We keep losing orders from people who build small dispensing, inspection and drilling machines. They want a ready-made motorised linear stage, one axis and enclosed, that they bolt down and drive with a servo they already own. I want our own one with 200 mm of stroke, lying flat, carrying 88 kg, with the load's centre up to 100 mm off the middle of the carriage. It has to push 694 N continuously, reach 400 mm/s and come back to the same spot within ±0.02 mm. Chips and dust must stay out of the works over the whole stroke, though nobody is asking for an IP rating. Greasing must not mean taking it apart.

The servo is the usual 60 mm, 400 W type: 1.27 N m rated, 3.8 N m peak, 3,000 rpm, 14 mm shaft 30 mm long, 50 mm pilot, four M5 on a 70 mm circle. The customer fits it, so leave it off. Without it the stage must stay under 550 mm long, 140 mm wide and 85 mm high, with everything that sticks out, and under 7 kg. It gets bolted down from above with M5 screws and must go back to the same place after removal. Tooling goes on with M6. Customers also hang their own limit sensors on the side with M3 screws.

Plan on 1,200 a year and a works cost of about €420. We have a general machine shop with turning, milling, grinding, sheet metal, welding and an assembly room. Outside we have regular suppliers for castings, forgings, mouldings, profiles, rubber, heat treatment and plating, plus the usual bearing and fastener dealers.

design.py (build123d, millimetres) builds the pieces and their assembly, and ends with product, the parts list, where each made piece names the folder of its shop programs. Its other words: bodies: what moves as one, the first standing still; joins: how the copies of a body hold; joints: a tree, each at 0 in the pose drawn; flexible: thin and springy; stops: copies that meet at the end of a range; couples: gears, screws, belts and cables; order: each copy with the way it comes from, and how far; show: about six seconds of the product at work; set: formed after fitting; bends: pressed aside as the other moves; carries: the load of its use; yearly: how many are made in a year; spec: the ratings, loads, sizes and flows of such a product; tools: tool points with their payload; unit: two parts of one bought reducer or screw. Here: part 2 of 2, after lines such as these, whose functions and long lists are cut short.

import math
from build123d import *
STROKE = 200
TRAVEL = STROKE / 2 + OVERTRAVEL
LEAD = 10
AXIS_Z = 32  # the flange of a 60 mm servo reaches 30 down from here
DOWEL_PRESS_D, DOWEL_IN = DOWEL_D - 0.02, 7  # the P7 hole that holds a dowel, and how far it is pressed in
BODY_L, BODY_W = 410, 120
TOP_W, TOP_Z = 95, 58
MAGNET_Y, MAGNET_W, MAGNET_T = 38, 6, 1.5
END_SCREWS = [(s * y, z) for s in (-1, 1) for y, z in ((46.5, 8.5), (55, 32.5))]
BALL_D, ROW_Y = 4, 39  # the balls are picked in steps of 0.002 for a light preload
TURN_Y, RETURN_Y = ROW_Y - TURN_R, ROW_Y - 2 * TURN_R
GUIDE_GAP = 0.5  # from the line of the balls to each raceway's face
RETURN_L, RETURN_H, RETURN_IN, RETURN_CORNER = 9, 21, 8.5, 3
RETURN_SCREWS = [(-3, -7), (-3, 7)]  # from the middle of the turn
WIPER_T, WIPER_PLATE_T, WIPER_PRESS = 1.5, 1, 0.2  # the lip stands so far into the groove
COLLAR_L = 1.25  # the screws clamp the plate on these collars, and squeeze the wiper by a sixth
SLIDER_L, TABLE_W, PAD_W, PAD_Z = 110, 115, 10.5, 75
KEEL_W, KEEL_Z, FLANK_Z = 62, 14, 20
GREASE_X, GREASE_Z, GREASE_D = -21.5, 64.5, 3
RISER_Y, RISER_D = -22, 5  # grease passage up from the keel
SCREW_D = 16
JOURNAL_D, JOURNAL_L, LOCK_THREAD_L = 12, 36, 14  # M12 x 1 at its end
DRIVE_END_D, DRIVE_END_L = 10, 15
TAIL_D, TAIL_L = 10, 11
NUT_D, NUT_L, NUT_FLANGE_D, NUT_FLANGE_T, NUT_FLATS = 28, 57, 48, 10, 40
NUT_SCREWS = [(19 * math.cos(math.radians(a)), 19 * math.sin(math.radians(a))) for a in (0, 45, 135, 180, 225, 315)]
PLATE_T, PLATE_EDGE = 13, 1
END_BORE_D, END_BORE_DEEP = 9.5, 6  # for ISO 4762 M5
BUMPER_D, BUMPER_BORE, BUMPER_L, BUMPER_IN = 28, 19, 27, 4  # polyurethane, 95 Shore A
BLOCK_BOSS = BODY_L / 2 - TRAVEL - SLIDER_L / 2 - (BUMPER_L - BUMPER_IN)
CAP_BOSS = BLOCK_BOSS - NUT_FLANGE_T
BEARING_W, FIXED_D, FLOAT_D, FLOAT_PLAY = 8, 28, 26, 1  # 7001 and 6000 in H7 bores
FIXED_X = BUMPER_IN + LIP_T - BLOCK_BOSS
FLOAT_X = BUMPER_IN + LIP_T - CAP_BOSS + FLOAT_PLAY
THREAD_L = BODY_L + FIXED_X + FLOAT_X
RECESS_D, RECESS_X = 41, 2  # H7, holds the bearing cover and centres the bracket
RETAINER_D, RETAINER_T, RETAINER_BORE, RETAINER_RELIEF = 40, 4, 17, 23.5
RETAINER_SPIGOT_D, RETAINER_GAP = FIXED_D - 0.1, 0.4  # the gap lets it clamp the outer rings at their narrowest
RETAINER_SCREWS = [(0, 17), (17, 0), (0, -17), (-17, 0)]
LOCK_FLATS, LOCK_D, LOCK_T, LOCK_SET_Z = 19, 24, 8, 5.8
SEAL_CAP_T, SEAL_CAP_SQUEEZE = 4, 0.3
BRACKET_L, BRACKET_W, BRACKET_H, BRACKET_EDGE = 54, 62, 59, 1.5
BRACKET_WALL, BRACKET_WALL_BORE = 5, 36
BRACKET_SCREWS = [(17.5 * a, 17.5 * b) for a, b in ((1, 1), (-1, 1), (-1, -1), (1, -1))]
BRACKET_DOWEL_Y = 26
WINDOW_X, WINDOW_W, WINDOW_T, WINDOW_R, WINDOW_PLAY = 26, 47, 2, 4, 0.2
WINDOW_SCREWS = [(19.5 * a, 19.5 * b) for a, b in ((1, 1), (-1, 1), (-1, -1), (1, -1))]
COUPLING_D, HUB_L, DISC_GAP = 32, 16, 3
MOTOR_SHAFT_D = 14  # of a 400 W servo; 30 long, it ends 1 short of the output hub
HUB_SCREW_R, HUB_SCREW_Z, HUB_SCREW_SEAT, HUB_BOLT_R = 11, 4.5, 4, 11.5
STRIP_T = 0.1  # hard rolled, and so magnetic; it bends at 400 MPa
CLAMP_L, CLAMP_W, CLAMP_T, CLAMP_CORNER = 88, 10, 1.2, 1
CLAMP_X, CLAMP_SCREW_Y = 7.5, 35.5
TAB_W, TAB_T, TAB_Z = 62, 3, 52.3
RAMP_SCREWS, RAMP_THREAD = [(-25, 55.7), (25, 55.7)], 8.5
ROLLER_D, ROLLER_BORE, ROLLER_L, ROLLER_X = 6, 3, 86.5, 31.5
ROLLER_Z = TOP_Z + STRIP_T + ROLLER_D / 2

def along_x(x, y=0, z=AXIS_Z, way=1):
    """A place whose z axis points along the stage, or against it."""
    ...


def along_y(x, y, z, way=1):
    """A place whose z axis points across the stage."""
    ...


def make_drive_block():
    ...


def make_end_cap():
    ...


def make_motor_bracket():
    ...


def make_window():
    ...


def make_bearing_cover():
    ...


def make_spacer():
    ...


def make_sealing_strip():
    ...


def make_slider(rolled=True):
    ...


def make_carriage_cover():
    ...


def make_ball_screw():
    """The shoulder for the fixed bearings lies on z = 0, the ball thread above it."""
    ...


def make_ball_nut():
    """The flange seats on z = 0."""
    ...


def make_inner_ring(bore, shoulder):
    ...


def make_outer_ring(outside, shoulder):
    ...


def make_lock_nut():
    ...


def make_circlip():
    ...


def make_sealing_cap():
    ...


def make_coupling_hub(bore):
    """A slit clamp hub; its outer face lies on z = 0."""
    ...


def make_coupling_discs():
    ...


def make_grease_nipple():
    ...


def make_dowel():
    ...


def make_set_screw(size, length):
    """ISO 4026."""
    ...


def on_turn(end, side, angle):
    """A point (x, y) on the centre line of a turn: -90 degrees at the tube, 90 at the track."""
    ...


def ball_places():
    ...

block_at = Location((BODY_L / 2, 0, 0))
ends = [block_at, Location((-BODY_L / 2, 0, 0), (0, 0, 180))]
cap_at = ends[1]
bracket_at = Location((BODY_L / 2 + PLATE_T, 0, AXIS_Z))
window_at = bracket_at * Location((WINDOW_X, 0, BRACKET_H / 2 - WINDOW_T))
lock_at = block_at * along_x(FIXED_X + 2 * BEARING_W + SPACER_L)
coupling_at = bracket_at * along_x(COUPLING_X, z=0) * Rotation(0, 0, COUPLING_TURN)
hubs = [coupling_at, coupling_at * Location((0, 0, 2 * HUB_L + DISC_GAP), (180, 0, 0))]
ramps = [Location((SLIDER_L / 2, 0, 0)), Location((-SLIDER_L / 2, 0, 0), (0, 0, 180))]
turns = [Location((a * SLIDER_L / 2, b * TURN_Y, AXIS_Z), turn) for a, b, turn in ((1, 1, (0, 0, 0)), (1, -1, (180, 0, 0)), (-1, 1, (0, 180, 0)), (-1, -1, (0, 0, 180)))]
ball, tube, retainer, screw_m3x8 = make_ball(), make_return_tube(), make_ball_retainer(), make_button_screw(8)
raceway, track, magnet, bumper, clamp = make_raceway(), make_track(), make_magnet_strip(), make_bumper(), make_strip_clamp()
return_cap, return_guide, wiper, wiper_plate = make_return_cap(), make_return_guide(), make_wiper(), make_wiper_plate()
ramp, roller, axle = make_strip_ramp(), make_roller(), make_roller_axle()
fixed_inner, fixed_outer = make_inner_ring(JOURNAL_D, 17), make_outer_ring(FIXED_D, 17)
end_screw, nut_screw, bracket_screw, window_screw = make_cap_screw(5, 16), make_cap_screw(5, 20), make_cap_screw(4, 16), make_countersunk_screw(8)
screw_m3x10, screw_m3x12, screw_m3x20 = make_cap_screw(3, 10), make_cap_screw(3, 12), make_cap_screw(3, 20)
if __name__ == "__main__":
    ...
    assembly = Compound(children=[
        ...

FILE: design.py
        *[Location((0, s * ROW_Y, AXIS_Z), (90 - 90 * s, 0, 0)) * raceway for s in (1, -1)],  # Raceway
        *[Location((0, s * MAGNET_Y, TOP_Z)) * magnet for s in (1, -1)],  # Magnet strip
        block_at * along_x(PLATE_T - DOWEL_IN, BRACKET_DOWEL_Y) * make_dowel(),  # Dowel-1
        block_at * make_drive_block(),  # Drive block-1
        cap_at * make_end_cap(),  # End cap-1
        *[at * along_x(PLATE_T - END_BORE_DEEP, y, z) * end_screw for at in ends for y, z in END_SCREWS],  # End screw
        *[at * along_x(BUMPER_IN - boss, way=-1) * bumper for at, boss in zip(ends, (BLOCK_BOSS, CAP_BOSS))],  # Bumper
        *[block_at * along_x(FIXED_X + k * BEARING_W) * fixed_outer for k in (0, 1)],  # Fixed bearing outer ring
        block_at * along_x(RECESS_X + RETAINER_GAP) * make_bearing_cover(),  # Bearing cover-1
        *[block_at * along_x(RECESS_X + RETAINER_GAP + RETAINER_T, y, AXIS_Z + z) * screw_m3x10 for y, z in RETAINER_SCREWS],  # Bearing cover screw
        cap_at * along_x(FLOAT_X) * make_outer_ring(FLOAT_D, 15.1),  # Floating bearing outer ring-1
        cap_at * along_x(PLATE_T - SEAL_CAP_T) * make_sealing_cap(),  # Sealing cap-1
        bracket_at * make_motor_bracket(),  # Motor bracket-1
        *[bracket_at * along_x(BRACKET_WALL, y, z) * bracket_screw for y, z in BRACKET_SCREWS],  # Bracket screw
        window_at * make_window(),  # Window-1
        *[window_at * Location((x, y, WINDOW_T)) * window_screw for x, y in WINDOW_SCREWS],  # Window screw
        Location() * make_sealing_strip(),  # Sealing strip-1
        *[at * Location((CLAMP_X, 0, TOP_Z + STRIP_T)) * clamp for at in ends],  # Strip clamp
        *[at * Location((CLAMP_X, s * CLAMP_SCREW_Y, TOP_Z + STRIP_T + CLAMP_T)) * screw_m3x8 for at in ends for s in (-1, 1)],  # Clamp screw

        block_at * along_x(FIXED_X, way=-1) * make_ball_screw(),  # Ball screw-1
        *[block_at * along_x(FIXED_X + k * BEARING_W) * fixed_inner for k in (0, 1)],  # Fixed bearing inner ring
        block_at * along_x(FIXED_X + 2 * BEARING_W) * make_spacer(),  # Spacer-1
        lock_at * make_lock_nut(),  # Lock nut-1
        lock_at * along_y(0, JOURNAL_D / 2 + 4, LOCK_SET_Z) * make_set_screw(3, 4),  # Lock nut set screw-1
        cap_at * along_x(FLOAT_X) * make_inner_ring(TAIL_D, 15.1),  # Floating bearing inner ring-1
        cap_at * along_x(FLOAT_X + BEARING_W) * make_circlip(),  # Circlip-1
        hubs[0] * make_coupling_hub(DRIVE_END_D),  # Coupling output hub-1
        coupling_at * Location((0, 0, HUB_L + DISC_GAP / 2)) * make_coupling_discs(),  # Coupling discs-1
        hubs[1] * make_coupling_hub(MOTOR_SHAFT_D),  # Coupling motor hub-1
        *[at * along_y(HUB_SCREW_R, HUB_SCREW_SEAT, HUB_SCREW_Z) * screw_m3x12 for at in hubs],  # Coupling screw

        Location() * make_slider(),  # Slider-1
        *[Location((0, s * ROW_Y, AXIS_Z), (90 + 90 * s, 0, 0)) * track for s in (1, -1)],  # Track
        *[along_x(0, s * RETURN_Y) * tube for s in (1, -1)],  # Return tube
        *[Location((x, y, AXIS_Z)) * ball for x, y in ball_places()],  # Ball
        *[Location((0, s * ROW_Y, AXIS_Z), (90 - 90 * s, 0, 0)) * retainer for s in (1, -1)],  # Ball retainer
        *[at * return_guide for at in turns],  # Return guide
        *[at * return_cap for at in turns],  # Return cap
        *[at * along_x(RETURN_L, z=0) * wiper for at in turns],  # Wiper
        *[at * along_x(RETURN_L + COLLAR_L, z=0) * wiper_plate for at in turns],  # Wiper plate
        *[at * along_x(RETURN_L + COLLAR_L + WIPER_PLATE_T, y, z) * screw_m3x20 for at in turns for y, z in RETURN_SCREWS],  # Return cap screw
        along_x(-SLIDER_L / 2) * make_ball_nut(),  # Ball nut-1
        *[along_x(-SLIDER_L / 2 - NUT_FLANGE_T, y, AXIS_Z + z, -1) * nut_screw for y, z in NUT_SCREWS],  # Nut screw
        along_y(GREASE_X, -TABLE_W / 2, GREASE_Z, -1) * make_grease_nipple(),  # Grease nipple-1
        Location((GREASE_X, RISER_Y, KEEL_Z), (180, 0, 0)) * make_set_screw(6, 6),  # Grease plug-1
        *[at * ramp for at in ramps],  # Strip ramp
        *[at * along_x(TAB_T, y, z) * screw_m3x10 for at in ramps for y, z in RAMP_SCREWS],  # Ramp screw
        *[at * along_y(ROLLER_X, 0, ROLLER_Z) * roller for at in ramps],  # Roller
        *[at * along_y(ROLLER_X, 0, ROLLER_Z) * axle for at in ramps],  # Roller axle
        Location() * make_carriage_cover(),  # Carriage cover-1
    ])


def copies(name, last, first=1):
    return [f"{name}-{k}" for k in range(first, last + 1)]


def put(names, way, travel):
    return {"put": names.split(", ") if isinstance(names, str) else names, "from": way, "travel": travel}


def thread(male, d, pitch, start, end):
    return {"male": male, "d": d, "pitch": pitch, "from": start, "to": end}


def feed(name, x, y):
    """A ball goes in at the middle of its track, where it springs the retainer aside, and is pushed round to its place."""
    end, side = math.copysign(1, x), math.copysign(1, y)
    turn = [on_turn(end, side, angle) for angle in range(-90, 91, 20)] if abs(y) < ROW_Y else []
    stations = [(x, y), *(p for p in turn if abs(p[1]) >= abs(y)), (0, side * ROW_Y)]
    moves = [[b[0] - a[0], b[1] - a[1], 0] for a, b in zip(stations, stations[1:]) if a != b]
    return {"put": [name], "path": [*moves, [0, side * GUIDE_GAP, 0], [0, side * 8, 8]]}


UP, DOWN, FRONT, BACK, DRIVE, TAIL = [0, 0, 1], [0, 0, -1], [0, -1, 0], [0, 1, 0], [1, 0, 0], [-1, 0, 0]
BALLS = {f"Ball-{k}": place for k, place in enumerate(ball_places(), 1)}
BALL_SCREW = f"ball screw and nut 16 x 10, C7, thread {THREAD_L:g} long, to order with the oil hole in the nut's body, 10.8 kN"
FIXED_BEARING = "angular contact ball bearing 7001, 12 x 28 x 8, sealed, for face-to-face pairs"
COUPLING = "disc coupling with clamp hubs 32 x 35, bores 10 and 14, 4 N m"
HUB_THREAD = [thread(False, 3, 0.5, [HUB_SCREW_R, -0.5, HUB_SCREW_Z], [HUB_SCREW_R, -10, HUB_SCREW_Z])]
CLEAR_ANODISED, BLACK_STEEL = "#c3cdcd anodised aluminium", "blackened steel"

carriage_steps = [
    put("Slider-1", UP, 10), put("Track-1", BACK, 30), put("Track-2", FRONT, 30),  # pressed home and rolled in; their arches are then finished, true to the pads
    put("Grease plug-1", DOWN, 15), put(copies("Return tube", 2), DRIVE, SLIDER_L + 10),
]
for k, (out, back) in enumerate([(DRIVE, TAIL)] * 2 + [(TAIL, DRIVE)] * 2, 1):
    carriage_steps += [{"group": f"return {k}", "steps": [put([f"Return cap-{k}"], out, 10), put([f"Return guide-{k}"], back, 15)]}, put([f"@return {k}"], out, 20)]
carriage_steps += [put("Ball retainer-1", BACK, 30), put("Ball retainer-2", FRONT, 30)]
for k, out in enumerate([DRIVE] * 2 + [TAIL] * 2, 1):
    carriage_steps += [put([f"Wiper-{k}"], out, 20), put([f"Wiper plate-{k}"], out, 20), put(copies("Return cap screw", 2 * k, 2 * k - 1), out, 30)]
carriage_steps += sorted((feed(name, *place) for name, place in BALLS.items()), key=lambda step: -sum(math.hypot(*move) for move in step["path"]))
carriage_steps += [
    put("Ball screw-1, Ball nut-1", TAIL, 330), put(copies("Nut screw", 6), TAIL, 30),
    put("Strip ramp-1", DRIVE, 20), put(copies("Ramp screw", 2), DRIVE, 45),
    put("Strip ramp-2", TAIL, 20), put(copies("Ramp screw", 4, 3), TAIL, 45),
    put("Grease nipple-1", FRONT, 15),
]

# This stage comes without motor, sensors, cables or boards: the customer's 400 W servo turns the coupling's motor hub.
# The carriage's screws, the grease plug and the lock nut's set screw go in with thread locker; those on acetal take 0.3 N m.
product = {
    "name": "Strip-sealed ball-screw linear stage, 120 wide, 200 stroke",
    "yearly": 1200,
    "pieces": {
        "Body": {"folder": "body", "material": "aluminium 6063-T6", "finish": CLEAR_ANODISED, "set": True},
        "Raceway": {"folder": "raceway", "material": "bearing steel 100Cr6", "finish": "ground steel"},
        "Drive block": {"folder": "drive_block", "material": "aluminium 6061-T6", "finish": CLEAR_ANODISED},
        "End cap": {"folder": "end_cap", "material": "aluminium 6061-T6", "finish": "#19191b anodised aluminium"},
        "Motor bracket": {"folder": "motor_bracket", "material": "aluminium 6061-T6", "finish": "#d2d4d6 anodised aluminium"},
        "Window": {"folder": "window", "material": "PC", "finish": "clear"},
        "Bearing cover": {"folder": "bearing_cover", "material": "steel C45", "finish": BLACK_STEEL},
        "Spacer": {"folder": "spacer", "material": "steel C45", "finish": BLACK_STEEL},
        "Bumper": {"folder": "bumper", "material": "TPU", "finish": "black rubber"},
        "Sealing strip": {"folder": "sealing_strip", "material": "stainless spring steel 301", "finish": "polished stainless steel", "flexible": True},
        "Strip clamp": {"folder": "strip_clamp", "material": "stainless steel 304", "finish": "polished stainless steel"},
        "Slider": {"folder": "slider", "material": "aluminium 6063-T6", "finish": "#d2d4d6 anodised aluminium", "set": True},
        "Track": {"folder": "track", "material": "bearing steel 100Cr6", "finish": "ground steel"},
        "Return tube": {"folder": "return_tube", "material": "stainless steel 304", "finish": "stainless steel"},
        "Ball retainer": {"folder": "ball_retainer", "material": "stainless steel 304", "finish": "stainless steel", "flexible": True},
        "Return cap": {"folder": "return_cap", "material": "acetal (POM)", "finish": "black plastic"},
        "Return guide": {"folder": "return_guide", "material": "acetal (POM)", "finish": "white plastic"},
        "Wiper": {"folder": "wiper", "material": "rubber NBR", "finish": "black rubber"},
        "Wiper plate": {"folder": "wiper_plate", "material": "stainless steel 304", "finish": "stainless steel"},
        "Strip ramp": {"folder": "strip_ramp", "material": "acetal (POM)", "finish": "black plastic"},
        "Roller": {"folder": "roller", "material": "acetal (POM)", "finish": "white plastic"},
        "Roller axle": {"folder": "roller_axle", "material": "stainless steel 304", "finish": "stainless steel"},
        "Carriage cover": {"folder": "carriage_cover", "material": "ABS", "finish": "black plastic"},
        "Ball screw": {"bought": BALL_SCREW, "material": "bearing steel", "finish": "bright steel", "grams": 610, "threads": [
            thread(True, SCREW_D, LEAD, [0, 0, 0], [0, 0, THREAD_L]), thread(True, JOURNAL_D, 1, [0, 0, -JOURNAL_L], [0, 0, LOCK_THREAD_L - JOURNAL_L])]},
        "Ball nut": {"bought": BALL_SCREW, "material": "bearing steel", "finish": "grey steel", "grams": 241, "threads": [
            thread(False, SCREW_D, LEAD, [0, 0, 1 - NUT_FLANGE_T], [0, 0, NUT_L - NUT_FLANGE_T - 1])]},
        "Fixed bearing inner ring": {"bought": FIXED_BEARING, "material": "bearing steel", "finish": "bright steel", "grams": 7},
        "Fixed bearing outer ring": {"bought": FIXED_BEARING, "material": "bearing steel", "finish": "bright steel", "grams": 15},
        "Floating bearing inner ring": {"bought": "BEARING 6000"},
        "Floating bearing outer ring": {"bought": "BEARING 6000"},
        "Lock nut": {"bought": "bearing lock nut M12x1, square 19 x 8, for a set screw", "material": "steel", "finish": BLACK_STEEL, "grams": 14, "threads": [
            thread(False, JOURNAL_D, 1, [0, 0, 0], [0, 0, LOCK_T]), thread(False, 3, 0.5, [0, JOURNAL_D / 2, LOCK_SET_Z], [0, LOCK_FLATS / 2, LOCK_SET_Z])]},
        "Circlip": {"bought": "shaft circlip DIN 471 10 x 1, groove 9.6 x 1.1", "material": "spring steel", "finish": "blackened spring steel", "grams": 0.4},
        "Sealing cap": {"bought": "bore sealing cap 26 x 4, NBR", "material": "rubber NBR", "finish": "black rubber", "grams": 3},
        "Coupling output hub": {"bought": COUPLING, "material": "aluminium", "finish": "aluminium", "grams": 28, "threads": HUB_THREAD},
        "Coupling discs": {"bought": COUPLING, "material": "stainless steel", "finish": BLACK_STEEL, "grams": 10},
        "Coupling motor hub": {"bought": COUPLING, "material": "aluminium", "finish": "aluminium", "grams": 25, "threads": HUB_THREAD},
        "Grease nipple": {"bought": "grease nipple M6, short, straight, for a push-on nozzle", "material": "brass", "finish": "brass", "grams": 2, "threads": [thread(True, 6, 1, [0, 0, -5.5], [0, 0, 0])]},
        "Magnet strip": {"bought": "flexible ferrite magnet strip 6 x 1.5, cut to 409", "material": "bonded ferrite", "finish": "dark grey plastic", "grams": 13},
        "Ball": {"bought": "BALL 4"},
        "Dowel": {"bought": "hardened dowel pin 4 m6 x 12, steel, ISO 8734", "material": "hardened steel, 60 HRC", "finish": "ground steel", "grams": 1.2},
        "End screw": {"bought": "ISO4762 M5x16", "finish": BLACK_STEEL},
        "Nut screw": {"bought": "ISO4762 M5x20", "finish": BLACK_STEEL},
        "Bracket screw": {"bought": "ISO4762 M4x16", "finish": BLACK_STEEL},
        "Bearing cover screw": {"bought": "ISO4762 M3x10", "finish": BLACK_STEEL},
        "Ramp screw": {"bought": "ISO4762 M3x10", "finish": BLACK_STEEL},
        "Coupling screw": {"bought": "ISO4762 M3x12", "finish": BLACK_STEEL},
        "Return cap screw": {"bought": "ISO4762 M3x20", "finish": BLACK_STEEL},
        "Clamp screw": {"bought": "ISO7380 M3x8", "finish": "nickel"},
        "Window screw": {"bought": "ISO10642 M3x8", "finish": "stainless steel"},
        "Lock nut set screw": {"bought": "ISO4026 M3x4", "finish": BLACK_STEEL},
        "Grease plug": {"bought": "ISO4026 M6x6", "finish": BLACK_STEEL},
    },
    "bodies": {
        "frame": ["Body-1"],
        "carriage": [
            "Slider-1", "Ball nut-1", "Carriage cover-1", "Grease nipple-1", "Grease plug-1",
            *BALLS,
            *(c for name in ("Track", "Return tube", "Ball retainer", "Strip ramp", "Roller axle") for c in copies(name, 2)),
            *(c for name in ("Return cap", "Return guide", "Wiper", "Wiper plate", "Ramp screw") for c in copies(name, 4)),
            *copies("Return cap screw", 8), *copies("Nut screw", 6),
        ],
        "spindle": [
            "Ball screw-1", *copies("Fixed bearing inner ring", 2), "Spacer-1", "Lock nut-1", "Lock nut set screw-1", "Floating bearing inner ring-1", "Circlip-1",
            "Coupling output hub-1", "Coupling discs-1", "Coupling motor hub-1", *copies("Coupling screw", 2),
        ],
        "roller 1": ["Roller-1"],
        "roller 2": ["Roller-2"],
    },
    "joins": [
        *(["Body-1", c, "stake"] for c in copies("Raceway", 2)),
        *([c, "Body-1", "glue"] for c in copies("Magnet strip", 2)),
        *(["Slider-1", c, "stake"] for c in copies("Track", 2)),
        ["Dowel-1", "Drive block-1", "press"], ["Sealing cap-1", "End cap-1", "press"],
        ["Bumper-1", "Drive block-1", "press"], ["Bumper-2", "End cap-1", "press"],
        *(["Sealing strip-1", c, "magnet"] for c in copies("Magnet strip", 2)), ["Circlip-1", "Ball screw-1", "snap"],
        ["Coupling output hub-1", "Ball screw-1", "clamp"], ["Carriage cover-1", "Slider-1", "snap"],
    ],
    "joints": [
        {"name": "travel", "type": "slide", "on": "frame", "moves": "carriage", "at": [0, 0, AXIS_Z], "axis": [1, 0, 0], "range": [-TRAVEL, TRAVEL]},
        {"name": "spindle", "type": "hinge", "on": "frame", "moves": "spindle", "at": [BODY_L / 2 + FIXED_X + BEARING_W, 0, AXIS_Z], "axis": [1, 0, 0]},
        *({"name": f"roller {k}", "type": "hinge", "on": "carriage", "moves": f"roller {k}", "at": [s * (SLIDER_L / 2 + ROLLER_X), 0, ROLLER_Z], "axis": [0, 1, 0]}
          for k, s in ((1, 1), (2, -1))),
    ],
    "stops": [
        {"joint": "travel", "at": TRAVEL, "between": ["Slider-1", "Bumper-1"]},
        {"joint": "travel", "at": -TRAVEL, "between": ["Ball nut-1", "Bumper-2"]},
    ],
    "couples": [
        {"follows": "spindle", "drive": "travel", "ratio": -360 / LEAD, "between": ["Ball screw-1", "Ball nut-1"], "unit": True},
        # The rollers run along a strip that stands still, and so turn the other way than wheels that feed one
        *({"follows": f"roller {k}", "drive": "travel", "between": [f"Roller-{k}", "Sealing strip-1"], "friction": True} for k in (1, 2)),
    ],
    "bends": [["Sealing strip-1", c] for c in copies("Strip ramp", 2) + copies("Roller", 2)],
    "tools": [{"on": "Slider-1", "at": [0, 0, PAD_Z], "payload_kg": 88}],
    "carries": [{"on": ["Slider-1"], "newtons": 863}],
    "order": [
        put("Body-1", UP, 10), {"put": ["Raceway-1"], "path": [[0, -20, 0], [0, 0, 40]]}, {"put": ["Raceway-2"], "path": [[0, 20, 0], [0, 0, 40]]},
        # The raceways are pressed home and rolled in; with the body on its feet and base pins, both arches are then finished in one set-up
        put(copies("Magnet strip", 2), UP, 10),
        {"group": "carriage", "steps": carriage_steps}, put("@carriage", DRIVE, 440),
        {"group": "drive end", "steps": [put("Drive block-1", UP, 10), put("Bumper-1", TAIL, 15), put("Dowel-1", DRIVE, 15)]},
        put("@drive end", DRIVE, 90), put(copies("End screw", 4), DRIVE, 25),  # left loose
        {"group": "far end", "steps": [put("End cap-1", UP, 10), put("Bumper-2", DRIVE, 15)]},
        put("@far end", TAIL, 55), put(copies("End screw", 8, 5), TAIL, 25),  # left loose
        put("Fixed bearing outer ring-1, Fixed bearing inner ring-1", DRIVE, 60), put("Fixed bearing outer ring-2, Fixed bearing inner ring-2", DRIVE, 55),
        put("Bearing cover-1", DRIVE, 45), put(copies("Bearing cover screw", 4), DRIVE, 25),
        put("Spacer-1", DRIVE, 45), put("Lock nut-1", DRIVE, 35), put("Lock nut set screw-1", UP, 25),
        put("Floating bearing outer ring-1, Floating bearing inner ring-1", TAIL, 25), put("Circlip-1", TAIL, 15), put("Sealing cap-1", TAIL, 15),
        # The carriage is run to each end in turn, so that nut and bearing centre the plate there; its four screws then take 6 N m
        {"group": "coupling", "steps": [put("Coupling output hub-1, Coupling discs-1, Coupling motor hub-1", UP, 10), put("Coupling screw-1", [0, 1, -1], 25), put("Coupling screw-2", [0, -1, 1], 25)]},
        put("@coupling", DRIVE, 25),
        put("Motor bracket-1", DRIVE, 55), put(copies("Bracket screw", 4), DRIVE, 75),
        put("Window-1", UP, 10), put(copies("Window screw", 4), UP, 15),
        put("Sealing strip-1", UP, 25), put("Strip clamp-1", UP, 10), put(copies("Clamp screw", 2), UP, 15),
        put(copies("Roller", 2), UP, 20), put(copies("Roller axle", 2), FRONT, 115), put("Carriage cover-1", UP, 25),
        # The strip is drawn toward its far end with 6 to 10 N while it is clamped, so that its arch stays clear of the cover
        put("Strip clamp-2", UP, 10), put(copies("Clamp screw", 4, 3), UP, 15),
    ],
    "show": [
        {"move": {"travel": STROKE / 2}, "seconds": 1.5},
        {"move": {"travel": -STROKE / 2}, "seconds": 3},
        {"move": {"travel": 0}, "seconds": 1.5},
    ],
    "spec": {
        "size": [BODY_L + 2 * PLATE_T + BRACKET_L, None, PAD_Z],
        "grams": 6430,
        "mates": [["Motor bracket-1", "PCD 70"]],
        "work": [{"drive": "spindle", "by": "motor", "out": "travel", "travel": STROKE, "newtons": 694, "rated": 1270}],
        "loads": [{"on": "Slider-1", "newtons": 694, "way": [1, 0, 0], "at": [0, 0, PAD_Z]}],
    },
}
